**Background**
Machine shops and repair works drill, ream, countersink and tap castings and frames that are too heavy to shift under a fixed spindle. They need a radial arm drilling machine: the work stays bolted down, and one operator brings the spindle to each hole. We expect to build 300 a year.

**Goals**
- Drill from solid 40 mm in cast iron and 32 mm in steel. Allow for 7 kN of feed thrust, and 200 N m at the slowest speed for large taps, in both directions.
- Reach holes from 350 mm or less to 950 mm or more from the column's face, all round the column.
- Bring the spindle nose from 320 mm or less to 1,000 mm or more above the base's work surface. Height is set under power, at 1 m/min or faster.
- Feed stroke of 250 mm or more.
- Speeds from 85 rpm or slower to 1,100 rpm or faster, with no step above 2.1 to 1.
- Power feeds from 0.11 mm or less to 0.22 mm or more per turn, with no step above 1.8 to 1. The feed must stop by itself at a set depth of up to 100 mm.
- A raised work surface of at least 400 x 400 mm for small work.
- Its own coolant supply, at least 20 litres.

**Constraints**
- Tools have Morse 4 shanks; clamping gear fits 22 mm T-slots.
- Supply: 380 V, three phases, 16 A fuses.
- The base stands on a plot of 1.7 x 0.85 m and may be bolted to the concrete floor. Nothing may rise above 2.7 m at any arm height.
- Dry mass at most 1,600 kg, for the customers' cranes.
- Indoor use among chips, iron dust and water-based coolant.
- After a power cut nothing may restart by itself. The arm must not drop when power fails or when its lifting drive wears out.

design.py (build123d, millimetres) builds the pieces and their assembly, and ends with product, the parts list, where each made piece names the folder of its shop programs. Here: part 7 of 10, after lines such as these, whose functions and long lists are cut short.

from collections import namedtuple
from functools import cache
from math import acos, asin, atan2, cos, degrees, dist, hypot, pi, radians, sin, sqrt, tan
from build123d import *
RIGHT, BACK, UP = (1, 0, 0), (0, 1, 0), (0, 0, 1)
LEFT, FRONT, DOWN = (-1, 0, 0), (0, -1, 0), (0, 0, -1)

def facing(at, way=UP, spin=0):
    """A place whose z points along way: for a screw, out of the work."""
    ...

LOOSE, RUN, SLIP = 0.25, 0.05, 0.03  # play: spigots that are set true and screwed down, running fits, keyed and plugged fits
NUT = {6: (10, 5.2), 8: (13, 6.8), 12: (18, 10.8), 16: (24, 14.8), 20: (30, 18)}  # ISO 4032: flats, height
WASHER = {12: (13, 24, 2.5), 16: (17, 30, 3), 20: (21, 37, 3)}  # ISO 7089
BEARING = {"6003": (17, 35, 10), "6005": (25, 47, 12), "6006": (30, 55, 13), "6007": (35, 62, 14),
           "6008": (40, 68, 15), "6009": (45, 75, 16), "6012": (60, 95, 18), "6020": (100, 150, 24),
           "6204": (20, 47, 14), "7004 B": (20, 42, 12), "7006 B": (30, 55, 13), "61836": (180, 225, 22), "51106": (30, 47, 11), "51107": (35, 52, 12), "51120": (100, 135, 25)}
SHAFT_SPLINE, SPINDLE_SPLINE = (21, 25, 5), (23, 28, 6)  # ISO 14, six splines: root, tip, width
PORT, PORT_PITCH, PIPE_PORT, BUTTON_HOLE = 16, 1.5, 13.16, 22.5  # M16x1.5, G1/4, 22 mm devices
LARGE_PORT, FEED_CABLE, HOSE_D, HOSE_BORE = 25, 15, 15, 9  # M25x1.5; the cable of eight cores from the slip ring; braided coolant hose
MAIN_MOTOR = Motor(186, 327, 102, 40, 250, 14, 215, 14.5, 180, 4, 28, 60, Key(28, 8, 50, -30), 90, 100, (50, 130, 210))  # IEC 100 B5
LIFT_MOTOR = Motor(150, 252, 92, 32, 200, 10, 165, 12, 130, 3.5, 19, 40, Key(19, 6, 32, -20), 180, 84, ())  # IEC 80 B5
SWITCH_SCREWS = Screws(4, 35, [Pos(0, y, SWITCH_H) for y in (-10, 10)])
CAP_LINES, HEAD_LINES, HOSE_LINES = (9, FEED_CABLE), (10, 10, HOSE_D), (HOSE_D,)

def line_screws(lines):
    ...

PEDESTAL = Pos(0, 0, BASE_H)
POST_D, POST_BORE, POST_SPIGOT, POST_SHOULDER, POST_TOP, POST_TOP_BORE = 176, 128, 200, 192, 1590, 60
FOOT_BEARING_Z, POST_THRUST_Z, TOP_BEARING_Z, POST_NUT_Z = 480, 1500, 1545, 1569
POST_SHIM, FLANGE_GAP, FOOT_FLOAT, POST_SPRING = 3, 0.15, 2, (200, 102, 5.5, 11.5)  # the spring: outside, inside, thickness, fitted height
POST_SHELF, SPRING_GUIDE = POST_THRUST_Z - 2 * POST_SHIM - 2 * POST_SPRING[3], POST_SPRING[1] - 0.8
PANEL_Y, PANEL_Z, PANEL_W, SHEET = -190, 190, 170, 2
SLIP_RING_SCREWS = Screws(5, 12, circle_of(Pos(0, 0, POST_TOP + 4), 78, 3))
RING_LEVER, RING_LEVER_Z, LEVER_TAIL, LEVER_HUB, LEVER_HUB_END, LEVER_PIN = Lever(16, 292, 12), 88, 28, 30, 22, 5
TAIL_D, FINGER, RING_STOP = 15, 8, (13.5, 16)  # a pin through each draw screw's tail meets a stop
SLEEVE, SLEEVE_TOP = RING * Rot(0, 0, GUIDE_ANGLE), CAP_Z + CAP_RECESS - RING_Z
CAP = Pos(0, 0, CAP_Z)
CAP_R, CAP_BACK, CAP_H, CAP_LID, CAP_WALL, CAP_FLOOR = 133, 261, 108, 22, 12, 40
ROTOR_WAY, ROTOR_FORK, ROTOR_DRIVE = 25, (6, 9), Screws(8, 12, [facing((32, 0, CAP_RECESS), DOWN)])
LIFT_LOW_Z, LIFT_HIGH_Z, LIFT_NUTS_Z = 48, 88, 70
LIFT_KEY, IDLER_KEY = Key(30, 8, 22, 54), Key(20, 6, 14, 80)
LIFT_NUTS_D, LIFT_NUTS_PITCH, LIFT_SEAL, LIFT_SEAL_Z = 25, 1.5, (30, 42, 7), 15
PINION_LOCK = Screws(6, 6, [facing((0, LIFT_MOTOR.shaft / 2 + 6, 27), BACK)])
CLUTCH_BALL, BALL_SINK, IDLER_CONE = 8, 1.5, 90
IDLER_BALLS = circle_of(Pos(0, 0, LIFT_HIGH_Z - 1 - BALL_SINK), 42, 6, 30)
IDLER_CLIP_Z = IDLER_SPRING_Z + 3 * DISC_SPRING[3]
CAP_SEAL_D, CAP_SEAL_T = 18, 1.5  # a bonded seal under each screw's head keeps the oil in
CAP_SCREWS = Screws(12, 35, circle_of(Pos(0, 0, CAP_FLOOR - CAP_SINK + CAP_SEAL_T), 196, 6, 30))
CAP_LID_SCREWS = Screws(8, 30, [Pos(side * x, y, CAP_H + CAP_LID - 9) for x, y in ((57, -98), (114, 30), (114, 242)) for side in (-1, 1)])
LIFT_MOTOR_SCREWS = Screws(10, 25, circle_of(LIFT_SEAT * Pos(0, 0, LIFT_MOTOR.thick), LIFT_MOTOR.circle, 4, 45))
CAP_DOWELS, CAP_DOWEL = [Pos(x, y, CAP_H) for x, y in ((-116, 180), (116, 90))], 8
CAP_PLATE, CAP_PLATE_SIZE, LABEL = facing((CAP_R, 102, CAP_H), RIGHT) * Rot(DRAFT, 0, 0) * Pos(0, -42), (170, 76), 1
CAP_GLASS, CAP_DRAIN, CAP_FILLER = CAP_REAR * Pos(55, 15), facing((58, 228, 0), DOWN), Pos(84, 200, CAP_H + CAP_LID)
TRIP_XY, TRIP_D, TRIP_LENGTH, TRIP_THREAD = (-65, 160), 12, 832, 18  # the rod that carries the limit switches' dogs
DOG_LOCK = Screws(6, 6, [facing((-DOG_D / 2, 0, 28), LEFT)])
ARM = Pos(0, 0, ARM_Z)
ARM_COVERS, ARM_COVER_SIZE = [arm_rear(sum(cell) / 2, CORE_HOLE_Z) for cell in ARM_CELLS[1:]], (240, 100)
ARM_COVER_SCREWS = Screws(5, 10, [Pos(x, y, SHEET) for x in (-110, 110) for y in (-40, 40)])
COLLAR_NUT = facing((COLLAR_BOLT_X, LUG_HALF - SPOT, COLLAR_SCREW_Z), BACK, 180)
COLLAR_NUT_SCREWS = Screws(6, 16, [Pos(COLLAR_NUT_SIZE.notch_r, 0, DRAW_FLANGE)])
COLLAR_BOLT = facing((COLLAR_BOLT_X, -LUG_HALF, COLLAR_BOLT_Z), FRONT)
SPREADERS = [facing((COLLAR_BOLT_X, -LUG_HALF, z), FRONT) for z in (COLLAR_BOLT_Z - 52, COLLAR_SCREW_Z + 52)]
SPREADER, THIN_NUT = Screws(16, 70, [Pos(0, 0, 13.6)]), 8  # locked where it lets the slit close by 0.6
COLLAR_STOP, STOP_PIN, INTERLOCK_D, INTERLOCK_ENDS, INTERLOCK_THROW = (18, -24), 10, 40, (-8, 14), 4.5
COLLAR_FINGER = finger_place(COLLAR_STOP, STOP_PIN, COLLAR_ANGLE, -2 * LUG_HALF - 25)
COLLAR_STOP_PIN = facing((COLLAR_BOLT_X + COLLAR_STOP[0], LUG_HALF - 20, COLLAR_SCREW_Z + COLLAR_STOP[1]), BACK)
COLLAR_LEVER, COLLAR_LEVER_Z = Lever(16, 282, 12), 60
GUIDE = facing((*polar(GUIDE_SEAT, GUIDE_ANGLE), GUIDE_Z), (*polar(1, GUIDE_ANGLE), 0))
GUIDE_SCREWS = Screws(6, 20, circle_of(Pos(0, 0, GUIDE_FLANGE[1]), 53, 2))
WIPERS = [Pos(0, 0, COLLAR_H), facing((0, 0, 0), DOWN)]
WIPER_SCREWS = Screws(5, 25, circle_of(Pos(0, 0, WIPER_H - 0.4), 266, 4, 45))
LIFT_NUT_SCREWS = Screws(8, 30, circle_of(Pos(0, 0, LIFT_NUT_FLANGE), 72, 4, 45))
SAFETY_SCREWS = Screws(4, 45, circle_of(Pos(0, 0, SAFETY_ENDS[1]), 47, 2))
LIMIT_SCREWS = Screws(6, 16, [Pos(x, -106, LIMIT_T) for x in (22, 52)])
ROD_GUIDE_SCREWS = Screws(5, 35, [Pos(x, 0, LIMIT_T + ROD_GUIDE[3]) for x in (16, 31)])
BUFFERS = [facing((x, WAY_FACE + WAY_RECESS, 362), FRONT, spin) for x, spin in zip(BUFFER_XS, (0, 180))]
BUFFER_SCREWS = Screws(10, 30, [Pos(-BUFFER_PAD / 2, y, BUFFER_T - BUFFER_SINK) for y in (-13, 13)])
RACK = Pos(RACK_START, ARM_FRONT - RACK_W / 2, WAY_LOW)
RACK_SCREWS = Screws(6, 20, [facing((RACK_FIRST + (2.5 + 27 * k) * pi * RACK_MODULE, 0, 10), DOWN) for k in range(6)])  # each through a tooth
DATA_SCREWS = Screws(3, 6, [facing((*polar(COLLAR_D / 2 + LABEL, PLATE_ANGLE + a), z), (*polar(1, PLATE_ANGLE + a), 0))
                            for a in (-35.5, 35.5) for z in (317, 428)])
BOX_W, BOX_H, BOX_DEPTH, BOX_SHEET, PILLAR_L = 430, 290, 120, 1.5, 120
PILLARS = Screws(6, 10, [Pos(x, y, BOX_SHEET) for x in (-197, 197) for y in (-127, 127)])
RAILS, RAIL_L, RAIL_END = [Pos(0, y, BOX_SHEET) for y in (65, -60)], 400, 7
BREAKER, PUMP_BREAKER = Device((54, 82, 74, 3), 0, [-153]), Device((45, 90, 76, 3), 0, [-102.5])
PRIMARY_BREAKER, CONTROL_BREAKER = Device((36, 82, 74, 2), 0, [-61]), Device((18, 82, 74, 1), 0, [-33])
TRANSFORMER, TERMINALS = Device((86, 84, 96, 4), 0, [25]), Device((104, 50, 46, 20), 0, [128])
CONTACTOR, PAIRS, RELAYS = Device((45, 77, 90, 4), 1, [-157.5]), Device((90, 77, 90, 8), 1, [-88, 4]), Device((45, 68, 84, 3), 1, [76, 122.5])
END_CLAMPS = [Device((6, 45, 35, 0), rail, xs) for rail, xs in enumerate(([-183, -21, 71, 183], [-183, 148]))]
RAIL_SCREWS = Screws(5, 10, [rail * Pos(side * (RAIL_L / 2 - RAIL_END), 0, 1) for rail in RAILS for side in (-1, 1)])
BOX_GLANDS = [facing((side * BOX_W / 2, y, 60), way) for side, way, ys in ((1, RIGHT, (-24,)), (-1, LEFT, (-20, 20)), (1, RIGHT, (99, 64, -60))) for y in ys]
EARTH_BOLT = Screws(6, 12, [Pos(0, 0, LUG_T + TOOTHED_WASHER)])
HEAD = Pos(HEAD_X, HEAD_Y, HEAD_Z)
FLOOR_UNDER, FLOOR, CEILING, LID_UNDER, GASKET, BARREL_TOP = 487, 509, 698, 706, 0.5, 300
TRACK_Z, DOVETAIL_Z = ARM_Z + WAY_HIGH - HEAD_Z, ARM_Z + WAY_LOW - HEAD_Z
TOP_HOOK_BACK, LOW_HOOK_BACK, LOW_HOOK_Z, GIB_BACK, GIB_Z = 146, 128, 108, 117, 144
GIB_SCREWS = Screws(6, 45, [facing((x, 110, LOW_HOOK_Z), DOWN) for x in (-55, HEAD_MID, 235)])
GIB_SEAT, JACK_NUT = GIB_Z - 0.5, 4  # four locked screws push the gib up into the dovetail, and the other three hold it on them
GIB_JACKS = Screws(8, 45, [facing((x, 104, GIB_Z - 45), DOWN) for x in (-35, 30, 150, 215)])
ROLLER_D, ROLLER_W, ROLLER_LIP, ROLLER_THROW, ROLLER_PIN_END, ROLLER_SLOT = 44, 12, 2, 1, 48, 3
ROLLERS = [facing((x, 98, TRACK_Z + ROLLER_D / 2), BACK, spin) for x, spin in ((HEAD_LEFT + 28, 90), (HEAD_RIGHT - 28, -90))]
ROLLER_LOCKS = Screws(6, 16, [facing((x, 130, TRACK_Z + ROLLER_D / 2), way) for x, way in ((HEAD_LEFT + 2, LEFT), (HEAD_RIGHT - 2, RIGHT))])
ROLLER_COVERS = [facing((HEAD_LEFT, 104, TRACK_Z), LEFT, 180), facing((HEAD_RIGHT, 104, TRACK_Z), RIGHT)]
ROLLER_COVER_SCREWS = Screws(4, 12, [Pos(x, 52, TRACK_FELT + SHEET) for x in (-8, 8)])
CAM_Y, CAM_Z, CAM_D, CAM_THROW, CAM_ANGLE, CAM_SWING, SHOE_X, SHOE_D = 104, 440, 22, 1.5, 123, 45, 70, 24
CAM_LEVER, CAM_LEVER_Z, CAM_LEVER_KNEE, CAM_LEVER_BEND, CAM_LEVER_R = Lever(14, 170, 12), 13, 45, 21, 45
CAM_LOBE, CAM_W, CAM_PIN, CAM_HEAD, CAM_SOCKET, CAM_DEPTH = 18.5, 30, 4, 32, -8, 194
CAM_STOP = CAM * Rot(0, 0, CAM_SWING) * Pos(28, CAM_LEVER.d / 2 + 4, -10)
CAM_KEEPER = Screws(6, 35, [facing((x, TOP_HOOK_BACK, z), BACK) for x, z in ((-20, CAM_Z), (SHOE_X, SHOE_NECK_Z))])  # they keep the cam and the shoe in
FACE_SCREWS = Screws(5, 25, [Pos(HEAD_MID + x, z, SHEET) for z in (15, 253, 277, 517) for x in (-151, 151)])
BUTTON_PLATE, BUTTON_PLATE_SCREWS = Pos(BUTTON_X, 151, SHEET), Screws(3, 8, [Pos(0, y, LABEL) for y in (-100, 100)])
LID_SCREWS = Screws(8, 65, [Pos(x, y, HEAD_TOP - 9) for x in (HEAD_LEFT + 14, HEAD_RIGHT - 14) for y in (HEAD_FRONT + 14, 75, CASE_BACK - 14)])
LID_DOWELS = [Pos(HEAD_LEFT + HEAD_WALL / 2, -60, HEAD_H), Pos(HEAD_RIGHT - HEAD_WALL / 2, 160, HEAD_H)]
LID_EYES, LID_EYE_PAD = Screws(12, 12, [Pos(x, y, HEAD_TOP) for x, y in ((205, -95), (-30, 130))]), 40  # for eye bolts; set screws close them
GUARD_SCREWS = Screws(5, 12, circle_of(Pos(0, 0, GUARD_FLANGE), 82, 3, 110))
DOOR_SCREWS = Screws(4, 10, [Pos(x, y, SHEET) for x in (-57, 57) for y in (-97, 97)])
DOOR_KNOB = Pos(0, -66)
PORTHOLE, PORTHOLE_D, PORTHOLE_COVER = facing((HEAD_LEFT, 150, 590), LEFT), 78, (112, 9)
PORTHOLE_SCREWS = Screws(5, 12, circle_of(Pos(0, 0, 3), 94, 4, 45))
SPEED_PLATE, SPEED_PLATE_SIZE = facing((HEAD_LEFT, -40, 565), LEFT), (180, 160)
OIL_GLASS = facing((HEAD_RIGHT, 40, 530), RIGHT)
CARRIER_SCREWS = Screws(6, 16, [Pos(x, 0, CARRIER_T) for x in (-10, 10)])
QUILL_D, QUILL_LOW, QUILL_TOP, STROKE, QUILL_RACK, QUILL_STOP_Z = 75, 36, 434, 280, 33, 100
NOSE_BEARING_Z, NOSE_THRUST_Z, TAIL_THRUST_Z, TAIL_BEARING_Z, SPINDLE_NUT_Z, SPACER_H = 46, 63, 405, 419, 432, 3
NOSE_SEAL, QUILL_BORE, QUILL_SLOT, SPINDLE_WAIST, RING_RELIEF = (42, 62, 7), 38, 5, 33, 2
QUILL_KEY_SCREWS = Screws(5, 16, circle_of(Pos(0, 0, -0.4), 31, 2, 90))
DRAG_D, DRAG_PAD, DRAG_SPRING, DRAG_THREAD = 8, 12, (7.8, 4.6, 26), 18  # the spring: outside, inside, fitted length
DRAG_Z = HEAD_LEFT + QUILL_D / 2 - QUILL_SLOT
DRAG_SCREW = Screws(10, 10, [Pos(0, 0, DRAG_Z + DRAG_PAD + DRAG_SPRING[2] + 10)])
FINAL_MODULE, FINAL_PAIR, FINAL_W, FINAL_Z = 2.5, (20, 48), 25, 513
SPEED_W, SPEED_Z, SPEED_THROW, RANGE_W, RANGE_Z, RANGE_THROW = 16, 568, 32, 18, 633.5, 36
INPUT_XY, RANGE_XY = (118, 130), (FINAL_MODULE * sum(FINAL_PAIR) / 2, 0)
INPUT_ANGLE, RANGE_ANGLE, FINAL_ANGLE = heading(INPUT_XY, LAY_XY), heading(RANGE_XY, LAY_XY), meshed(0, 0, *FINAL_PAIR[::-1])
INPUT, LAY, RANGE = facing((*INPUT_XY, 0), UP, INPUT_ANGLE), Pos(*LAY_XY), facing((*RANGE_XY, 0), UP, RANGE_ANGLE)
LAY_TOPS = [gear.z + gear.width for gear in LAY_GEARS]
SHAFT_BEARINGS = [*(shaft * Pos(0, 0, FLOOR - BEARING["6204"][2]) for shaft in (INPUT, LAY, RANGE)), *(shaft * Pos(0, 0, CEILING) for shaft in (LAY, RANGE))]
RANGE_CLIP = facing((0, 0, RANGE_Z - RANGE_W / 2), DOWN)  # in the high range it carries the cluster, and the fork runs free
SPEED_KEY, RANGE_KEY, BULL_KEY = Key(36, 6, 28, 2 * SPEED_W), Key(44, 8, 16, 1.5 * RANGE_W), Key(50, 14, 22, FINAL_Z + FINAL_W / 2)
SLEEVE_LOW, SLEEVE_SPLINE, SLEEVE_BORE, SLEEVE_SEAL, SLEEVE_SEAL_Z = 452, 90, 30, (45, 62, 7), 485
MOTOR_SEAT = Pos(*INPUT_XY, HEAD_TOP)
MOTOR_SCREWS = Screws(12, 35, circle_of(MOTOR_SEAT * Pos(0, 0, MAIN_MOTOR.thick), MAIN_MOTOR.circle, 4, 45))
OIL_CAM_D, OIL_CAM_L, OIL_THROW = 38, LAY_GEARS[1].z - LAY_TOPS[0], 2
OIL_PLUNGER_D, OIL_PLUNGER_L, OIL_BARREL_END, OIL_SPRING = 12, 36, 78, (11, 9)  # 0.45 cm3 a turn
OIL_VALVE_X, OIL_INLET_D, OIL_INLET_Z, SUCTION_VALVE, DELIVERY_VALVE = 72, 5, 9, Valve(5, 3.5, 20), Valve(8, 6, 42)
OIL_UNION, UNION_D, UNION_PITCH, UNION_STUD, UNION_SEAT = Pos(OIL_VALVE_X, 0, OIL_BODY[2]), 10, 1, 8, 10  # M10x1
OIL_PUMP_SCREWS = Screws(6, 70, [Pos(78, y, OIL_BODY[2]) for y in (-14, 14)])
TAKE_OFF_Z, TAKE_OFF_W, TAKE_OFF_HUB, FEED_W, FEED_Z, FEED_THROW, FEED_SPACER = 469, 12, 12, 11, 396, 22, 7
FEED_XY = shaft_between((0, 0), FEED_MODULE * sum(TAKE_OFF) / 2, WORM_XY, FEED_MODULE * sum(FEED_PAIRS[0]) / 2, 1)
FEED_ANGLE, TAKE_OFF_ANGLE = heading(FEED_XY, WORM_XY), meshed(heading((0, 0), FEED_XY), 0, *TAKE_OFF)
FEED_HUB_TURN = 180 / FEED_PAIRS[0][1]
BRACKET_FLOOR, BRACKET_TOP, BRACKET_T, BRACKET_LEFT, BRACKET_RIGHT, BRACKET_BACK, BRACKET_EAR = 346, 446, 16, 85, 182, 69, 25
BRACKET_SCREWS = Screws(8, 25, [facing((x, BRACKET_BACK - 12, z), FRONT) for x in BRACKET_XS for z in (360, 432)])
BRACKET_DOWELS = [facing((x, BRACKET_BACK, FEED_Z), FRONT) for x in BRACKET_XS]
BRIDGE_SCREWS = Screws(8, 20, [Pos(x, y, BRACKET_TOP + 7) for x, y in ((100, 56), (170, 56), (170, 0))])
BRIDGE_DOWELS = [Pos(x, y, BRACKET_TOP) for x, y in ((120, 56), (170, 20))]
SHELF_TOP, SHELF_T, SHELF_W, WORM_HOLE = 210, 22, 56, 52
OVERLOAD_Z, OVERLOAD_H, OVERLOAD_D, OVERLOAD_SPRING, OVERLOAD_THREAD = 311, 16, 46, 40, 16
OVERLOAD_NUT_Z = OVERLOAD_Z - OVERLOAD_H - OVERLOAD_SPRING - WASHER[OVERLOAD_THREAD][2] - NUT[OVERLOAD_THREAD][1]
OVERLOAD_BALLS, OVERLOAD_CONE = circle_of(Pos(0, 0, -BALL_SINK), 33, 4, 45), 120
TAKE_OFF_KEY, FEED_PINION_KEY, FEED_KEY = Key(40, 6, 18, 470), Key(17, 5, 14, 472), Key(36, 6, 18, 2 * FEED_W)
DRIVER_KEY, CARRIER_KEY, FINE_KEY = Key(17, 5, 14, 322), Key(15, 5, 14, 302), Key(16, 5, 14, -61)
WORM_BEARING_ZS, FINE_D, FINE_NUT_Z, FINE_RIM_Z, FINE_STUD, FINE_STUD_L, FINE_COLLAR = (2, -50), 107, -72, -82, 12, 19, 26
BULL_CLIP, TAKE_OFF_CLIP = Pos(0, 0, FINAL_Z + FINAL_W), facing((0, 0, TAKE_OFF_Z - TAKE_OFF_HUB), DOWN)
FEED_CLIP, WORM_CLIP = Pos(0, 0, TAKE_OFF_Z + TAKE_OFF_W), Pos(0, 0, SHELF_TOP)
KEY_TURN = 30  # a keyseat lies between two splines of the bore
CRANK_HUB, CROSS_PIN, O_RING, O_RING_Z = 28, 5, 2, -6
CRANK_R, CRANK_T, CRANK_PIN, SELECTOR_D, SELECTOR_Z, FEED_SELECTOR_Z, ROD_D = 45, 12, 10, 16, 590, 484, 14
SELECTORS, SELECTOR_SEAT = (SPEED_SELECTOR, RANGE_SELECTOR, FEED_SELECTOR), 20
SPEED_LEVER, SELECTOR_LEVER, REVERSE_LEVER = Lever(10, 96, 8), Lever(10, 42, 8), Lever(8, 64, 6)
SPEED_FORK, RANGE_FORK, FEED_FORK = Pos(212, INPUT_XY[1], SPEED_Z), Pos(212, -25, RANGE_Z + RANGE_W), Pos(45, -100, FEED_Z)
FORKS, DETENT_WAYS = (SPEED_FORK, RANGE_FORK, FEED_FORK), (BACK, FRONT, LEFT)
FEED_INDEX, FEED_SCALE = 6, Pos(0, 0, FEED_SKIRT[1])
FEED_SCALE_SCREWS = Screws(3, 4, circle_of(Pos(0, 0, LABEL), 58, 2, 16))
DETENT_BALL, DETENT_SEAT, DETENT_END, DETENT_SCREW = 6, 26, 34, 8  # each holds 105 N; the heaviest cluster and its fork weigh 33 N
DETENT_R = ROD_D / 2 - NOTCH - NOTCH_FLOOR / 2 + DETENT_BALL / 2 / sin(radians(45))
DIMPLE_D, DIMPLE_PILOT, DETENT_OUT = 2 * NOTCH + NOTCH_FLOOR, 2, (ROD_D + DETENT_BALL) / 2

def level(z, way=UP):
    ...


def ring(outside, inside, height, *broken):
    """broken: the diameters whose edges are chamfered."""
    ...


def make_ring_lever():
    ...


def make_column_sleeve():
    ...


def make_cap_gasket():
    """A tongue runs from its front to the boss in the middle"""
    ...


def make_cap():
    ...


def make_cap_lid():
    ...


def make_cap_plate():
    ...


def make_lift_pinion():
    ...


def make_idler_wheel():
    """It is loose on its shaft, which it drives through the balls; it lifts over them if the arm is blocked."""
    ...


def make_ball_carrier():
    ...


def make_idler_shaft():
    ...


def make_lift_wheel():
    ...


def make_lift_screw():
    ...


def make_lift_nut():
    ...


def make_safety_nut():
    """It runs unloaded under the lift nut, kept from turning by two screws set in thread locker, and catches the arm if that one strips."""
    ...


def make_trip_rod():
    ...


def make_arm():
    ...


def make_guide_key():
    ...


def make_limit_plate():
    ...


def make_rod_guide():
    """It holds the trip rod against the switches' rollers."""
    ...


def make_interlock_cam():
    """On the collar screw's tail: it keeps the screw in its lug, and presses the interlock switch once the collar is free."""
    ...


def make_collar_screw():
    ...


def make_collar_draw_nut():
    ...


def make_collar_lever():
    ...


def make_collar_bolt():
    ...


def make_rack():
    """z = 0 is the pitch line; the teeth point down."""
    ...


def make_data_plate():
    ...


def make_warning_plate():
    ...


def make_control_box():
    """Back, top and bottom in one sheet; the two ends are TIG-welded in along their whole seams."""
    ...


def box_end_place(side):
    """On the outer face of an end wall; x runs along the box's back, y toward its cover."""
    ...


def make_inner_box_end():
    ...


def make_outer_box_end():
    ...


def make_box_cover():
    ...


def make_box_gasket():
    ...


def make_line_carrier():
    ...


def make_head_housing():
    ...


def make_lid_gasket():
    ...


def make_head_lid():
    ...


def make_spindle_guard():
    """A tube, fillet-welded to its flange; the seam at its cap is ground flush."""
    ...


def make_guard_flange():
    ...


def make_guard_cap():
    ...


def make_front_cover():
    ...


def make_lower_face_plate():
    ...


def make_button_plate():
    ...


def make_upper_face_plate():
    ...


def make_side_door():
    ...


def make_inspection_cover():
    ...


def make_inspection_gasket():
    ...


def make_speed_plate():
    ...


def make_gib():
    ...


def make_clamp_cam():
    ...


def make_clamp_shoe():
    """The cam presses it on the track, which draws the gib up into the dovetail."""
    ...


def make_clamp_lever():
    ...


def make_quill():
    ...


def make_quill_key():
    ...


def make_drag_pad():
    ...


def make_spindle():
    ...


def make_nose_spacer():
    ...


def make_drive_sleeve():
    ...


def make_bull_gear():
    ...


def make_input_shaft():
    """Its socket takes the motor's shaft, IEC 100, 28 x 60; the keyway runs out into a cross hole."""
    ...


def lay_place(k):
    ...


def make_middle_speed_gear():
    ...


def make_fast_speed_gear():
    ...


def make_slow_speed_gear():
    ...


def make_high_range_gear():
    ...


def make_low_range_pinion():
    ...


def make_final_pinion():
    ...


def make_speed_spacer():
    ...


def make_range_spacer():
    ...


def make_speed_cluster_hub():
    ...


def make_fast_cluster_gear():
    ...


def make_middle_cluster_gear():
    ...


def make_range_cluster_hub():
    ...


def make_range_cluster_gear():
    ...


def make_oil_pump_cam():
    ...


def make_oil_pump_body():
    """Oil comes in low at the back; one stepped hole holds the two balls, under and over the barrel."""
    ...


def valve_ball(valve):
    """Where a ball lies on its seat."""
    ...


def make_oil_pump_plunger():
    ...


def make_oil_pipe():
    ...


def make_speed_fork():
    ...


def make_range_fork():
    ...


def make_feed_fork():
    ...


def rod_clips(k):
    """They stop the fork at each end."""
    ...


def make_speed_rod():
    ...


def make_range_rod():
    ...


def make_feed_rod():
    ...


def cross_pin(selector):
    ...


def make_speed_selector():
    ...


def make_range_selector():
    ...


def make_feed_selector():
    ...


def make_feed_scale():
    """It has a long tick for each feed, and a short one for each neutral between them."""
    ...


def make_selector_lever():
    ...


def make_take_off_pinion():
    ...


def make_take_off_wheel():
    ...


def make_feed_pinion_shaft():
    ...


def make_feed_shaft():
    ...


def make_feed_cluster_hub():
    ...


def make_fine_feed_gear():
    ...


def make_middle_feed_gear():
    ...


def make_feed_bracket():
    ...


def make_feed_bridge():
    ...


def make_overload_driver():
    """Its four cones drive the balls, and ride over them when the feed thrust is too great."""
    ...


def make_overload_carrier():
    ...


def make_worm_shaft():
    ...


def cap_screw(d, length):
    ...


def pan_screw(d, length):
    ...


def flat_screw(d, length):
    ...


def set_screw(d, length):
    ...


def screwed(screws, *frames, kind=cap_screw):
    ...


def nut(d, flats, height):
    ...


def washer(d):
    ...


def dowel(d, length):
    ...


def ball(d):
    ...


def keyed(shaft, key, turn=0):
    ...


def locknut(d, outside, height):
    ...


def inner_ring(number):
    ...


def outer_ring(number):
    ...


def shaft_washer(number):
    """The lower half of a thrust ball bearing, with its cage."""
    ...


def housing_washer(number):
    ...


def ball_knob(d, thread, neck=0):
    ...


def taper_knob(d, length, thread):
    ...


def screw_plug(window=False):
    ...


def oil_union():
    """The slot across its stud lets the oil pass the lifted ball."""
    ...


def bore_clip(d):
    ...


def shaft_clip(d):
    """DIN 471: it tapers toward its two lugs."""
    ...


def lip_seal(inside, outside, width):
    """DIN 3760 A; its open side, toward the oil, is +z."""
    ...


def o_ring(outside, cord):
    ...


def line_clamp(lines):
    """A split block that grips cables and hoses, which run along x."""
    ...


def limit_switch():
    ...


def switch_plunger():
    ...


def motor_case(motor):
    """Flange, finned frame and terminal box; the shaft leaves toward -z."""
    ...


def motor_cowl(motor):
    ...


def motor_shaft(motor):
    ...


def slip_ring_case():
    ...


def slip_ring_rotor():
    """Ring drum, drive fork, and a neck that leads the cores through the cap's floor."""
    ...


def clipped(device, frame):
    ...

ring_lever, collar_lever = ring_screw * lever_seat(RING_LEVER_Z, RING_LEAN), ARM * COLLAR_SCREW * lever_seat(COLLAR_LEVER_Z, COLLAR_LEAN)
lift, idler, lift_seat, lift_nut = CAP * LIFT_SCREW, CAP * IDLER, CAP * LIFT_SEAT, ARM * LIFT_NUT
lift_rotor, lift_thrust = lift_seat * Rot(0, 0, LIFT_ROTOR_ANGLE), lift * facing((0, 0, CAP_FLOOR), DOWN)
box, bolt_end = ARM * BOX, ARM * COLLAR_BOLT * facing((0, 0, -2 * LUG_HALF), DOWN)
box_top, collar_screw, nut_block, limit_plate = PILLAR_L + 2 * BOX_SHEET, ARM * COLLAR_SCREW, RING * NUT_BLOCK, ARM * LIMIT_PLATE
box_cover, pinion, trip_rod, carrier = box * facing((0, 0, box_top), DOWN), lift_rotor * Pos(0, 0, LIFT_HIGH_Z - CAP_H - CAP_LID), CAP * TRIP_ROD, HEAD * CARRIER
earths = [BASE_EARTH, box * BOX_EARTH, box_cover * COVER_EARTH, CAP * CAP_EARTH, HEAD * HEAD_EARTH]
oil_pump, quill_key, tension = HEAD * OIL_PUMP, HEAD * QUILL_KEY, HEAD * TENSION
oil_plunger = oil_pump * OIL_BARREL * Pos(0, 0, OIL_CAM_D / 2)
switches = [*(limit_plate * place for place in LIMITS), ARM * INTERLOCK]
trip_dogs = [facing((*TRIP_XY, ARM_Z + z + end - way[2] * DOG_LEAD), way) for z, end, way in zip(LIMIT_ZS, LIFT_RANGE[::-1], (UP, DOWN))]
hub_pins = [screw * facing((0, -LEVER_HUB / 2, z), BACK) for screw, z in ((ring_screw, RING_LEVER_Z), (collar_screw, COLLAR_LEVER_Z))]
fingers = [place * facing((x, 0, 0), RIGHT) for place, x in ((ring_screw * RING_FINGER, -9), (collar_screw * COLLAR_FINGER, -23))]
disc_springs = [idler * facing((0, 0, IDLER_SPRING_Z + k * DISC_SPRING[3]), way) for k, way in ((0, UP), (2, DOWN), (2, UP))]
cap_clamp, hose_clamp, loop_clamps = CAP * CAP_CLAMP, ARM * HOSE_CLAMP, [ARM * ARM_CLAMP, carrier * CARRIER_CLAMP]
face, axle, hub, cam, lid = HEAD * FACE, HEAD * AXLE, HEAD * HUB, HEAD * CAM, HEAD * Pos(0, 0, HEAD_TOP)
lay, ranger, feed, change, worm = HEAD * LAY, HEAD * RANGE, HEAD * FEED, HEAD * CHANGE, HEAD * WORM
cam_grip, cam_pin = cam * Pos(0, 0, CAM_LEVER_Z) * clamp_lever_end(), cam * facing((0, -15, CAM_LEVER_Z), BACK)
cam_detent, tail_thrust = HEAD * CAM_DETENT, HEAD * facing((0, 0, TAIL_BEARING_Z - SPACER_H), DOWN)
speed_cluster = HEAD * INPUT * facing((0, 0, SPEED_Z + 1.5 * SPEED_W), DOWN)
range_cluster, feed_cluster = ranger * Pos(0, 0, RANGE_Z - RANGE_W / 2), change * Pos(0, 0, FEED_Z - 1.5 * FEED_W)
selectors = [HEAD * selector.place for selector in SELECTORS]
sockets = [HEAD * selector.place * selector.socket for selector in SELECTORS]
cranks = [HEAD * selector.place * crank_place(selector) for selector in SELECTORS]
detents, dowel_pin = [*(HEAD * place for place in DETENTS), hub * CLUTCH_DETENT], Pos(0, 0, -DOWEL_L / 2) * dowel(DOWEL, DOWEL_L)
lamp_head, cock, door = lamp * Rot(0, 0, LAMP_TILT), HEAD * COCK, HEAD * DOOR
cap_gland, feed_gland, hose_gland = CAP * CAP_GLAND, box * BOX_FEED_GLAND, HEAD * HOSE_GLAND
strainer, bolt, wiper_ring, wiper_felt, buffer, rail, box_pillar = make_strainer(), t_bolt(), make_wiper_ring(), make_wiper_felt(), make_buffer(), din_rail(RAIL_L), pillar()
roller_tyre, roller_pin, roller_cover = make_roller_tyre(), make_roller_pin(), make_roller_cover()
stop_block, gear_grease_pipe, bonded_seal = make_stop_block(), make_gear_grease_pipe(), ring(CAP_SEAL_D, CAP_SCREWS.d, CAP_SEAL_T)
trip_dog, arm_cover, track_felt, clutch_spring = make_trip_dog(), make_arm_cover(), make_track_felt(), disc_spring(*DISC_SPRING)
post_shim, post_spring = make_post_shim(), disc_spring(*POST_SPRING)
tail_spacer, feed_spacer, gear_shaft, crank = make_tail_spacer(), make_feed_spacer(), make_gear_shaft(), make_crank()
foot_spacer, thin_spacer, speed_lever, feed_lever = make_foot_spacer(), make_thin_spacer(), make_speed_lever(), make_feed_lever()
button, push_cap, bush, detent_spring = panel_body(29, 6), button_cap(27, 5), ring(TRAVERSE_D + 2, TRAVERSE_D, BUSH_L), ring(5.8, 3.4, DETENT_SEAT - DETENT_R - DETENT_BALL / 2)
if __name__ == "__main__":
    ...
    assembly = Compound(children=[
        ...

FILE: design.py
        ring_lever * make_ring_lever(),  # Ring lever-1
        *[place * dowel(LEVER_PIN, LEVER_HUB) for place in hub_pins],  # Hub pin
        fingers[0] * dowel(FINGER, 35),  # Ring stop pin-1
        *[place * Pos(0, 0, rod.length) * ball_knob(40, rod.thread) for place, rod in ((ring_lever, RING_LEVER), (collar_lever, COLLAR_LEVER))],  # Clamp knob
        PEDESTAL * Pos(0, 0, FOOT_BEARING_Z) * inner_ring("61836"),  # Foot bearing inner-1
        PEDESTAL * Pos(0, 0, FOOT_BEARING_Z) * outer_ring("61836"),  # Foot bearing outer-1
        *[PEDESTAL * Pos(0, 0, z) * post_shim for z in (POST_SHELF, POST_THRUST_Z - POST_SHIM)],  # Post shim
        *[PEDESTAL * level(POST_SHELF + POST_SHIM + POST_SPRING[3], way) * post_spring for way in (DOWN, UP)],  # Post disc spring
        PEDESTAL * Pos(0, 0, POST_THRUST_Z) * shaft_washer("51120"),  # Post thrust bearing inner-1
        PEDESTAL * Pos(0, 0, POST_THRUST_Z) * housing_washer("51120"),  # Post thrust bearing outer-1
        PEDESTAL * Pos(0, 0, TOP_BEARING_Z) * inner_ring("6020"),  # Top bearing inner-1
        PEDESTAL * Pos(0, 0, TOP_BEARING_Z) * outer_ring("6020"),  # Top bearing outer-1
        PEDESTAL * Pos(0, 0, POST_NUT_Z) * bore_clip(150),  # Top circlip-1
        PEDESTAL * Pos(0, 0, POST_NUT_Z) * locknut(100, 130, 18),  # Post locknut-1
        PEDESTAL * Pos(0, 0, POST_TOP) * slip_ring_case(),  # Slip ring case-1
        CAP * slip_ring_rotor(),  # Slip ring rotor-1
        *screwed(ROTOR_DRIVE, CAP),  # Rotor drive screw
        *screwed(SLIP_RING_SCREWS, PEDESTAL),  # Slip ring screw
        SLEEVE * make_column_sleeve(),  # Column sleeve-1

        CAP * make_cap(),  # Cap-1
        *screwed(CAP_SCREWS, CAP),  # Cap screw
        *[CAP * place * Pos(0, 0, -CAP_SEAL_T) * bonded_seal for place in CAP_SCREWS.places],  # Sealing washer
        CAP * make_cap_lid(),  # Cap lid-1
        *screwed(CAP_LID_SCREWS, CAP),  # Cap lid screw
        *[CAP * place * Pos(0, 0, -14) * dowel(CAP_DOWEL, 24) for place in CAP_DOWELS],  # Cap dowel
        CAP * make_cap_gasket(),  # Cap gasket-1
        CAP * CAP_GLASS * screw_plug(True),  # Oil glass-2
        cap_clamp * line_clamp(CAP_LINES),  # Conduit clamp-1
        *screwed(line_screws(CAP_LINES), cap_clamp),  # Conduit clamp screw
        trip_rod * make_trip_rod(),  # Trip rod-1
        trip_rod * nut(TRIP_D, *NUT[TRIP_D]),  # Trip rod nut-1
        *[place * trip_dog for place in trip_dogs],  # Trip dog
        *screwed(DOG_LOCK, *trip_dogs, kind=set_screw),  # Dog set screw
        CAP * CAP_PLATE * make_cap_plate(),  # Cap plate-1
        lift_seat * motor_case(LIFT_MOTOR),  # Lift motor case-1
        lift_seat * Rot(0, 0, -35) * motor_cowl(LIFT_MOTOR),  # Lift motor cowl-1
        lift_rotor * motor_shaft(LIFT_MOTOR),  # Lift motor shaft-1
        *screwed(LIFT_MOTOR_SCREWS, CAP),  # Lift motor screw
        pinion * make_lift_pinion(),  # Lift pinion-1
        *screwed(PINION_LOCK, pinion, kind=set_screw),  # Pinion set screw
        idler * make_idler_shaft(),  # Idler shaft-1
        idler * make_idler_wheel(),  # Idler wheel-1
        idler * make_ball_carrier(),  # Ball carrier-1
        *[idler * place * ball(CLUTCH_BALL) for place in IDLER_BALLS],  # Clutch ball
        *[place * clutch_spring for place in disc_springs],  # Disc spring
        idler * Pos(0, 0, IDLER_CLIP_Z) * shaft_clip(IDLER_KEY.shaft),  # Idler circlip-1
        keyed(idler, IDLER_KEY),  # Idler key-1
        *[idler * Pos(0, 0, z) * inner_ring("6003") for z in (CAP_FLOOR - 10, CAP_H)],  # Idler bearing inner
        *[idler * Pos(0, 0, z) * outer_ring("6003") for z in (CAP_FLOOR - 10, CAP_H)],  # Idler bearing outer
        lift * make_lift_screw(),  # Lift screw-1
        lift * Pos(0, 0, LIFT_LOW_Z) * make_lift_wheel(),  # Lift wheel-1
        keyed(lift, LIFT_KEY),  # Lift key-1
        *[lift * Pos(0, 0, LIFT_NUTS_Z + z) * locknut(25, 38, 7) for z in (0, 7)],  # Lift locknut
        lift * inner_ring("7006 B"),  # Lift bearing inner-1
        lift * outer_ring("7006 B"),  # Lift bearing outer-1
        lift * Pos(0, 0, LIFT_SEAL_Z) * lip_seal(*LIFT_SEAL),  # Lift screw seal-1
        lift_thrust * shaft_washer("51106"),  # Lift thrust bearing inner-1
        lift_thrust * housing_washer("51106"),  # Lift thrust bearing outer-1

        ARM * make_arm(),  # Arm-1
        lift_nut * make_lift_nut(),  # Lift nut-1
        *screwed(LIFT_NUT_SCREWS, lift_nut),  # Lift nut screw
        lift_nut * make_safety_nut(),  # Safety nut-1
        *screwed(SAFETY_SCREWS, lift_nut),  # Safety nut screw
        collar_screw * make_collar_screw(),  # Collar screw-1
        ARM * COLLAR_NUT * make_collar_draw_nut(),  # Collar draw nut-1
        collar_screw * COLLAR_FINGER * make_interlock_cam(),  # Interlock cam-1
        fingers[1] * dowel(FINGER, 60),  # Interlock pin-1
        ARM * COLLAR_STOP_PIN * dowel(STOP_PIN, 50),  # Collar stop pin-1
        limit_plate * make_limit_plate(),  # Limit plate-1
        *[*screwed(COLLAR_NUT_SCREWS, ARM * COLLAR_NUT), *screwed(LIMIT_SCREWS, limit_plate)],  # Lug screw
        limit_plate * make_rod_guide(),  # Rod guide-1
        *screwed(ROD_GUIDE_SCREWS, limit_plate),  # Rod guide screw
        *[place * limit_switch() for place in switches],  # Limit switch
        *[place * switch_plunger() for place in switches],  # Limit switch plunger
        *screwed(SWITCH_SCREWS, *switches),  # Limit switch screw
        collar_lever * make_collar_lever(),  # Collar lever-1
        ARM * COLLAR_BOLT * make_collar_bolt(),  # Collar bolt-1
        bolt_end * washer(20),  # Bolt washer-5
        bolt_end * Pos(0, 0, WASHER[20][2]) * nut(20, *NUT[20]),  # Bolt nut-5
        bolt_end * Pos(0, 0, WASHER[20][2] + NUT[20][1]) * nut(20, *NUT[20]),  # Bolt nut-6
        *[ARM * place * washer(SPREADER.d) for place in SPREADERS],  # Spreader washer
        *[ARM * place * Pos(0, 0, WASHER[SPREADER.d][2]) * nut(SPREADER.d, NUT[SPREADER.d][0], THIN_NUT) for place in SPREADERS],  # Spreader nut
        *screwed(SPREADER, *(ARM * place for place in SPREADERS), kind=set_screw),  # Spreader screw
        ARM * GUIDE * make_guide_key(),  # Guide key-1
        *[ARM * place * wiper_ring for place in WIPERS],  # Wiper ring
        *[ARM * place * wiper_felt for place in WIPERS],  # Wiper felt
        *screwed(WIPER_SCREWS, *(ARM * place for place in WIPERS), kind=flat_screw),  # Wiper screw
        ARM * RACK * make_rack(),  # Rack-1
        *[*screwed(RACK_SCREWS, ARM * RACK), *screwed(GUIDE_SCREWS, ARM * GUIDE)],  # Arm screw
        *[ARM * place * stop_block for place in BUFFERS],  # Stop block
        *[ARM * place * buffer for place in BUFFERS],  # Buffer
        *screwed(BUFFER_SCREWS, *(ARM * place for place in BUFFERS)),  # Buffer screw
        ARM * make_data_plate(),  # Data plate-1
        *screwed(DATA_SCREWS, ARM, kind=pan_screw),  # Data plate screw
        ARM * make_warning_plate(),  # Warning plate-1
        *[ARM * place * arm_cover for place in ARM_COVERS],  # Arm cover
        *screwed(ARM_COVER_SCREWS, *(ARM * place for place in ARM_COVERS), kind=pan_screw),  # Arm cover screw
        *[place * line_clamp(HEAD_LINES) for place in loop_clamps],  # Loop clamp
        *screwed(line_screws(HEAD_LINES), *loop_clamps),  # Loop clamp screw
        hose_clamp * line_clamp(HOSE_LINES),  # Line clamp-1
        *screwed(line_screws(HOSE_LINES), hose_clamp),  # Line clamp screw
        box * make_control_box(),  # Control box-1
        box * box_end_place(1) * make_inner_box_end(),  # Inner box end-1
        box * box_end_place(-1) * make_outer_box_end(),  # Outer box end-1
        *[box * place * box_pillar for place in PILLARS.places],  # Pillar
        box_cover * make_box_cover(),  # Box cover-1
        box_cover * make_box_gasket(),  # Box gasket-1
        earths[2] * facing((0, 0, -BOX_SHEET), DOWN) * pan_screw(EARTH_BOLT.d, EARTH_BOLT.length),  # Cover earth screw-1
        earths[2] * EARTH_BOLT.places[0] * nut(EARTH_BOLT.d, *NUT[EARTH_BOLT.d]),  # Cover earth nut-1
        *screwed(PILLARS, box * Pos(0, 0, box_top - BOX_SHEET), kind=pan_screw),  # Box screw
        *[box * place * Pos(0, 0, -BOX_SHEET - 5) * nut(PORT, 19, 5) for place in BOX_GLANDS],  # Gland nut
        feed_gland * Pos(0, 0, -BOX_SHEET - 6) * nut(LARGE_PORT, 32, 6),  # Large gland nut-1
        *[box * place * rail for place in RAILS],  # Rail
        *screwed(RAIL_SCREWS, box, kind=pan_screw),  # Rail screw
        *clipped(BREAKER, box),  # Main breaker
        *clipped(PUMP_BREAKER, box),  # Pump breaker
        *clipped(PRIMARY_BREAKER, box),  # Primary breaker
        *clipped(CONTROL_BREAKER, box),  # Control breaker
        *clipped(TRANSFORMER, box),  # Transformer
        *clipped(TERMINALS, box),  # Terminal row
        *clipped(CONTACTOR, box),  # Contactor
        *clipped(PAIRS, box),  # Reversing contactor
        *clipped(RELAYS, box),  # Overload relay
        *[copy for clamps in END_CLAMPS for copy in clipped(clamps, box)],  # End clamp

        HEAD * make_head_housing(),  # Head housing-1
        HEAD * make_lid_gasket(),  # Lid gasket-1
        *[HEAD * place * dowel_pin for place in (*LID_DOWELS, *BRACKET_DOWELS, *BRIDGE_DOWELS)],  # Head dowel
        HEAD * make_head_lid(),  # Head lid-1
        *screwed(LID_SCREWS, HEAD),  # Lid screw
        *screwed(LID_EYES, HEAD, kind=set_screw),  # Eye plug
        lid * make_spindle_guard(),  # Spindle guard-1
        lid * make_guard_flange(),  # Guard flange-1
        lid * make_guard_cap(),  # Guard cap-1
        carrier * make_line_carrier(),  # Line carrier-1
        *screwed(CARRIER_SCREWS, carrier),  # Line carrier screw
        face * make_front_cover(),  # Front cover-1
        face * make_lower_face_plate(),  # Lower face plate-1
        face * BUTTON_PLATE * make_button_plate(),  # Button plate-1
        *screwed(BUTTON_PLATE_SCREWS, face * BUTTON_PLATE, kind=pan_screw),  # Button plate screw
        face * make_upper_face_plate(),  # Upper face plate-1
        *screwed(FACE_SCREWS, face, kind=pan_screw),  # Face screw
        door * make_side_door(),  # Side door-1
        *screwed(DOOR_SCREWS, door, kind=pan_screw),  # Door screw
        door * DOOR_KNOB * Pos(0, 0, SHEET) * ball_knob(32, 8, 20),  # Door knob-1

        door * DOOR_KNOB * facing((0, 0, 0), DOWN) * cap_screw(8, 12),  # Door knob screw-1
        HEAD * PORTHOLE * make_inspection_gasket(),  # Inspection gasket-1
        HEAD * PORTHOLE * make_inspection_cover(),  # Inspection cover-1
        *[*screwed(PORTHOLE_SCREWS, HEAD * PORTHOLE), *screwed(GUARD_SCREWS, lid)],  # Head cover screw
        HEAD * SPEED_PLATE * make_speed_plate(),  # Speed plate-1
        HEAD * OIL_GLASS * screw_plug(True),  # Oil glass-1
        HEAD * make_gib(),  # Gib-1
        *screwed(GIB_SCREWS, HEAD),  # Gib screw
        *screwed(GIB_JACKS, HEAD, kind=set_screw),  # Gib jack screw
        *[HEAD * place * Pos(0, 0, place.position.Z - LOW_HOOK_Z) * nut(GIB_JACKS.d, NUT[GIB_JACKS.d][0], JACK_NUT) for place in GIB_JACKS.places],  # Gib jack nut
        *[HEAD * place * roller_pin for place in ROLLERS],  # Roller pin
        *[HEAD * place * Pos(0, 0, ROLLER_LIP) * inner_ring("6003") for place in ROLLERS],  # Roller inner
        *[HEAD * place * Pos(0, 0, ROLLER_LIP) * outer_ring("6003") for place in ROLLERS],  # Roller outer
        *[HEAD * place * roller_tyre for place in ROLLERS],  # Roller tyre
        *screwed(ROLLER_LOCKS, HEAD, kind=set_screw),  # Set screw
        *[HEAD * place * roller_cover for place in ROLLER_COVERS],  # Roller cover
        *[HEAD * place * track_felt for place in ROLLER_COVERS],  # Track felt
        *screwed(ROLLER_COVER_SCREWS, *(HEAD * place for place in ROLLER_COVERS), kind=pan_screw),  # Roller cover screw
        cam * make_clamp_cam(),  # Clamp cam-1
        cam * Pos(0, 0, CAM_LEVER_Z) * make_clamp_lever(),  # Clamp lever-1
        cam_pin * dowel(CAM_PIN, 30),  # Cam pin-1
        cam_grip * taper_knob(26, 52, CAM_LEVER.thread),  # Clamp grip-1
        HEAD * Pos(SHOE_X, CAM_Y, TRACK_Z) * make_clamp_shoe(),  # Clamp shoe-1
        HEAD * Pos(SHOE_X, CAM_Y, FLOOR - 8) * dowel(SHOE_D + RUN, 8),  # Core plug-1
        HEAD * CAM_STOP * dowel(8, 30),  # Cam stop pin-1
        *screwed(CAM_KEEPER, HEAD),  # Cam keeper screw

        HEAD * make_quill(),  # Quill-1
        quill_key * make_quill_key(),  # Quill key-1
        *screwed(QUILL_KEY_SCREWS, quill_key, kind=flat_screw),  # Quill key screw
        quill_key * Pos(0, 0, DRAG_Z) * make_drag_pad(),  # Drag pad-1
        quill_key * Pos(0, 0, DRAG_Z + DRAG_PAD) * ring(*DRAG_SPRING),  # Drag spring-1
        *screwed(DRAG_SCREW, quill_key, kind=set_screw),  # Drag screw
        HEAD * make_spindle(),  # Spindle-1
        HEAD * Pos(0, 0, QUILL_LOW + 1) * lip_seal(*NOSE_SEAL),  # Nose seal-1
        HEAD * Pos(0, 0, NOSE_BEARING_Z) * inner_ring("6007"),  # Nose bearing inner-1
        HEAD * Pos(0, 0, NOSE_BEARING_Z) * outer_ring("6007"),  # Nose bearing outer-1
        HEAD * Pos(0, 0, NOSE_THRUST_Z - SPACER_H) * make_nose_spacer(),  # Nose spacer-1
        HEAD * Pos(0, 0, NOSE_THRUST_Z) * shaft_washer("51107"),  # Nose thrust bearing inner-1
        HEAD * Pos(0, 0, NOSE_THRUST_Z) * housing_washer("51107"),  # Nose thrust bearing outer-1
        tail_thrust * shaft_washer("51106"),  # Tail thrust bearing inner-1
        tail_thrust * housing_washer("51106"),  # Tail thrust bearing outer-1
        *[HEAD * Pos(0, 0, z) * tail_spacer for z in (TAIL_BEARING_Z - SPACER_H, SPINDLE_NUT_Z)],  # Tail spacer
        HEAD * Pos(0, 0, TAIL_BEARING_Z) * inner_ring("6006"),  # Tail bearing inner-1
        HEAD * Pos(0, 0, TAIL_BEARING_Z) * outer_ring("6006"),  # Tail bearing outer-1
        *[HEAD * Pos(0, 0, SPINDLE_NUT_Z + SPACER_H + 7 * k) * locknut(30, 45, 7) for k in range(2)],  # Spindle locknut

        HEAD * MOTOR_SEAT * motor_case(MAIN_MOTOR),  # Main motor case-1
        HEAD * MOTOR_SEAT * Rot(0, 0, -8) * motor_cowl(MAIN_MOTOR),  # Main motor cowl-1
        HEAD * MOTOR_SEAT * Rot(0, 0, INPUT_ANGLE) * motor_shaft(MAIN_MOTOR),  # Main motor shaft-1
        *screwed(MOTOR_SCREWS, HEAD),  # Main motor screw
        HEAD * INPUT * make_input_shaft(),  # Input shaft-1
        HEAD * INPUT * Pos(0, 0, CEILING) * inner_ring("6009"),  # Input bearing inner-1
        HEAD * INPUT * Pos(0, 0, CEILING) * outer_ring("6009"),  # Input bearing outer-1
        *[HEAD * place * inner_ring("6204") for place in SHAFT_BEARINGS],  # Shaft bearing inner
        *[HEAD * place * outer_ring("6204") for place in SHAFT_BEARINGS],  # Shaft bearing outer
        speed_cluster * make_speed_cluster_hub(),  # Speed cluster hub-1
        speed_cluster * Pos(0, 0, SPEED_W) * make_fast_cluster_gear(),  # Fast cluster gear-1
        speed_cluster * Pos(0, 0, 2 * SPEED_W) * make_middle_cluster_gear(),  # Middle cluster gear-1
        keyed(speed_cluster, SPEED_KEY, KEY_TURN),  # Speed cluster key-1
        *[place * gear_shaft for place in (lay, ranger)],  # Gear shaft
        HEAD * lay_place(0) * make_middle_speed_gear(),  # Middle speed gear-1
        HEAD * lay_place(1) * make_fast_speed_gear(),  # Fast speed gear-1
        HEAD * lay_place(2) * make_slow_speed_gear(),  # Slow speed gear-1
        HEAD * lay_place(3) * make_high_range_gear(),  # High range gear-1
        HEAD * lay_place(4) * make_low_range_pinion(),  # Low range pinion-1
        *[place * Pos(0, 0, FLOOR) * foot_spacer for place in (lay, ranger)],  # Foot spacer
        lay * Pos(0, 0, LAY_TOPS[1]) * make_speed_spacer(),  # Speed spacer-1
        lay * Pos(0, 0, LAY_TOPS[0]) * make_oil_pump_cam(),  # Oil pump cam-1
        oil_pump * make_oil_pump_body(),  # Oil pump body-1
        *screwed(OIL_PUMP_SCREWS, oil_pump),  # Oil pump screw
        oil_plunger * make_oil_pump_plunger(),  # Oil pump plunger-1
        oil_plunger * Pos(0, 0, OIL_PLUNGER_L) * ring(*OIL_SPRING, OIL_BARREL_END - OIL_CAM_D / 2 - OIL_PLUNGER_L),  # Oil pump spring-1
        oil_pump * valve_ball(SUCTION_VALVE) * ball(SUCTION_VALVE.ball),  # Suction ball-1
        oil_pump * valve_ball(DELIVERY_VALVE) * ball(DELIVERY_VALVE.ball),  # Delivery ball-1
        oil_pump * OIL_UNION * oil_union(),  # Oil union-1
        oil_pump * OIL_UNION * Pos(0, 0, UNION_SEAT) * make_oil_pipe(),  # Oil pipe-1
        *[lay * Pos(0, 0, z) * thin_spacer for z in LAY_TOPS[2::2]],  # Thin spacer
        lay * Pos(0, 0, LAY_TOPS[3]) * make_range_spacer(),  # Range spacer-1
        range_cluster * make_range_cluster_hub(),  # Range cluster hub-1
        range_cluster * Pos(0, 0, RANGE_W) * make_range_cluster_gear(),  # Range cluster gear-1
        keyed(range_cluster, RANGE_KEY, KEY_TURN),  # Range cluster key-1
        HEAD * facing((*RANGE_XY, FINAL_Z), UP, FINAL_ANGLE) * make_final_pinion(),  # Final pinion-1
        *[ranger * place * Rot(0, 0, KEY_TURN) * shaft_clip(SHAFT_SPLINE[1]) for place in (BULL_CLIP, RANGE_CLIP)],  # Pinion circlip
        HEAD * make_drive_sleeve(),  # Drive sleeve-1
        HEAD * Pos(0, 0, FINAL_Z) * make_bull_gear(),  # Bull gear-1
        keyed(HEAD, BULL_KEY),  # Bull gear key-1
        HEAD * BULL_CLIP * shaft_clip(BULL_KEY.shaft),  # Bull gear circlip-1
        HEAD * Pos(0, 0, SLEEVE_SEAL_Z) * lip_seal(*SLEEVE_SEAL),  # Sleeve seal-1
        HEAD * Pos(0, 0, FLOOR - BEARING["6009"][2]) * inner_ring("6009"),  # Lower sleeve bearing inner-1
        HEAD * Pos(0, 0, FLOOR - BEARING["6009"][2]) * outer_ring("6009"),  # Lower sleeve bearing outer-1
        HEAD * Pos(0, 0, CEILING) * inner_ring("6008"),  # Upper sleeve bearing inner-1
        HEAD * Pos(0, 0, CEILING) * outer_ring("6008"),  # Upper sleeve bearing outer-1

        selectors[0] * make_speed_selector(),  # Speed selector-1
        selectors[1] * make_range_selector(),  # Range selector-1
        selectors[2] * make_feed_selector(),  # Feed selector-1
        selectors[2] * FEED_SCALE * make_feed_scale(),  # Feed scale-1
        *screwed(FEED_SCALE_SCREWS, selectors[2] * FEED_SCALE, kind=pan_screw),  # Feed scale screw
        *[place * Pos(0, 0, O_RING_Z) * o_ring(SELECTOR_D + 0.3, O_RING) for place in selectors[:2]],  # Selector seal
        *[place * speed_lever for place in sockets[:2]],  # Speed lever
        sockets[2] * make_selector_lever(),  # Selector lever-1
        *[place * Pos(0, 0, rod.length) * taper_knob(22, 45, rod.thread) for place, rod in zip(sockets, (SPEED_LEVER, SPEED_LEVER, SELECTOR_LEVER))],  # Lever grip
        *[place * crank for place in cranks],  # Crank
        *[place * Pos(CRANK_R, 0, -CRANK_T) * dowel(CRANK_PIN, 2 * CRANK_T) for place in cranks],  # Crank pin
        *[HEAD * selector.place * cross_pin(selector) * dowel(5, 28) for selector in SELECTORS],  # Cross pin
        HEAD * SPEED_FORK * make_speed_fork(),  # Speed fork-1
        HEAD * RANGE_FORK * make_range_fork(),  # Range fork-1
        HEAD * FEED_FORK * make_feed_fork(),  # Feed fork-1
        HEAD * SPEED_FORK * make_speed_rod(),  # Speed rod-1
        HEAD * RANGE_FORK * make_range_rod(),  # Range rod-1
        HEAD * FEED_FORK * make_feed_rod(),  # Feed rod-1
        *[HEAD * fork * place * shaft_clip(ROD_D) for k, fork in enumerate(FORKS) for place in rod_clips(k)],  # Rod circlip
        *[place * Pos(0, 0, DETENT_R) * ball(DETENT_BALL) for place in detents],  # Detent ball
        *[place * Pos(0, 0, DETENT_R + DETENT_BALL / 2) * detent_spring for place in detents],  # Detent spring
        *[place * Pos(0, 0, DETENT_END) * set_screw(DETENT_SCREW, DETENT_END - DETENT_SEAT) for place in detents],  # Detent screw
        cam_detent * Pos(0, 0, DETENT_OUT) * ball(DETENT_BALL),  # Detent ball-5
        cam_detent * Pos(0, 0, DETENT_OUT + DETENT_BALL / 2) * ring(5.8, 3.4, DETENT_SEAT - DETENT_OUT - DETENT_BALL / 2),  # Cam detent spring-1
        cam_detent * Pos(0, 0, DETENT_END) * set_screw(DETENT_SCREW, DETENT_END - DETENT_SEAT),  # Detent screw-5

        HEAD * Pos(0, 0, TAKE_OFF_Z) * make_take_off_pinion(),  # Take off pinion-1
        keyed(HEAD, TAKE_OFF_KEY, KEY_TURN),  # Take off key-1
        HEAD * TAKE_OFF_CLIP * shaft_clip(TAKE_OFF_KEY.shaft),  # Take off circlip-1
        HEAD * facing((*FEED_XY, TAKE_OFF_Z), UP, TAKE_OFF_ANGLE) * make_take_off_wheel(),  # Take off wheel-1
        feed * make_feed_pinion_shaft(),  # Feed pinion shaft-1
        change * make_feed_shaft(),  # Feed shaft-1
        *[place * feed_spacer for place in (feed * Pos(0, 0, BRACKET_TOP + 10), change * Pos(0, 0, BRACKET_FLOOR - 10 - FEED_SPACER))],  # Feed spacer
        *[place * shaft_clip(BEARING["6003"][0]) for place in (feed * FEED_CLIP, worm * WORM_CLIP)],  # Feed circlip
        *[keyed(shaft, key) for shaft, key in ((feed, FEED_PINION_KEY), (change, DRIVER_KEY), (worm, CARRIER_KEY), (worm, FINE_KEY))],  # Feed key
        *[shaft * Pos(0, 0, z) * inner_ring("6003") for z in (BRACKET_FLOOR - 10, BRACKET_TOP) for shaft in (feed, change)],  # Feed bearing inner
        *[shaft * Pos(0, 0, z) * outer_ring("6003") for z in (BRACKET_FLOOR - 10, BRACKET_TOP) for shaft in (feed, change)],  # Feed bearing outer
        feed_cluster * Rot(0, 0, FEED_HUB_TURN) * make_feed_cluster_hub(),  # Feed cluster hub-1
        feed_cluster * Pos(0, 0, FEED_W) * make_fine_feed_gear(),  # Fine feed gear-1
        feed_cluster * Pos(0, 0, 2 * FEED_W) * make_middle_feed_gear(),  # Middle feed gear-1
        keyed(feed_cluster, FEED_KEY, KEY_TURN),  # Feed cluster key-1
        HEAD * make_feed_bracket(),  # Feed bracket-1
        *screwed(BRACKET_SCREWS, HEAD),  # Bracket screw
        HEAD * make_feed_bridge(),  # Feed bridge-1
        *screwed(BRIDGE_SCREWS, HEAD),  # Bridge screw
        worm * Pos(0, 0, OVERLOAD_Z) * make_overload_driver(),  # Overload driver-1
        worm * Pos(0, 0, OVERLOAD_Z) * make_overload_carrier(),  # Overload carrier-1
        *[worm * Pos(0, 0, OVERLOAD_Z) * place * ball(CLUTCH_BALL) for place in OVERLOAD_BALLS],  # Overload ball
        worm * Pos(0, 0, OVERLOAD_Z - OVERLOAD_H - OVERLOAD_SPRING) * ring(28, 20, OVERLOAD_SPRING),  # Overload spring-1
        worm * Pos(0, 0, OVERLOAD_NUT_Z + NUT[16][1]) * washer(16),  # Overload washer-1
        *[worm * Pos(0, 0, OVERLOAD_NUT_Z - k * NUT[16][1]) * nut(16, *NUT[16]) for k in (1, 0)],  # Overload nut
        worm * make_worm_shaft(),  # Worm shaft-1
        worm * Pos(0, 0, SHELF_TOP - 10) * inner_ring("6003"),  # Feed bearing inner-5
        worm * Pos(0, 0, SHELF_TOP - 10) * outer_ring("6003"),  # Feed bearing outer-5
        *[worm * Pos(0, 0, z) * inner_ring("7004 B") for z in WORM_BEARING_ZS],  # Worm bearing inner
        *[worm * Pos(0, 0, z) * outer_ring("7004 B") for z in WORM_BEARING_ZS],  # Worm bearing outer
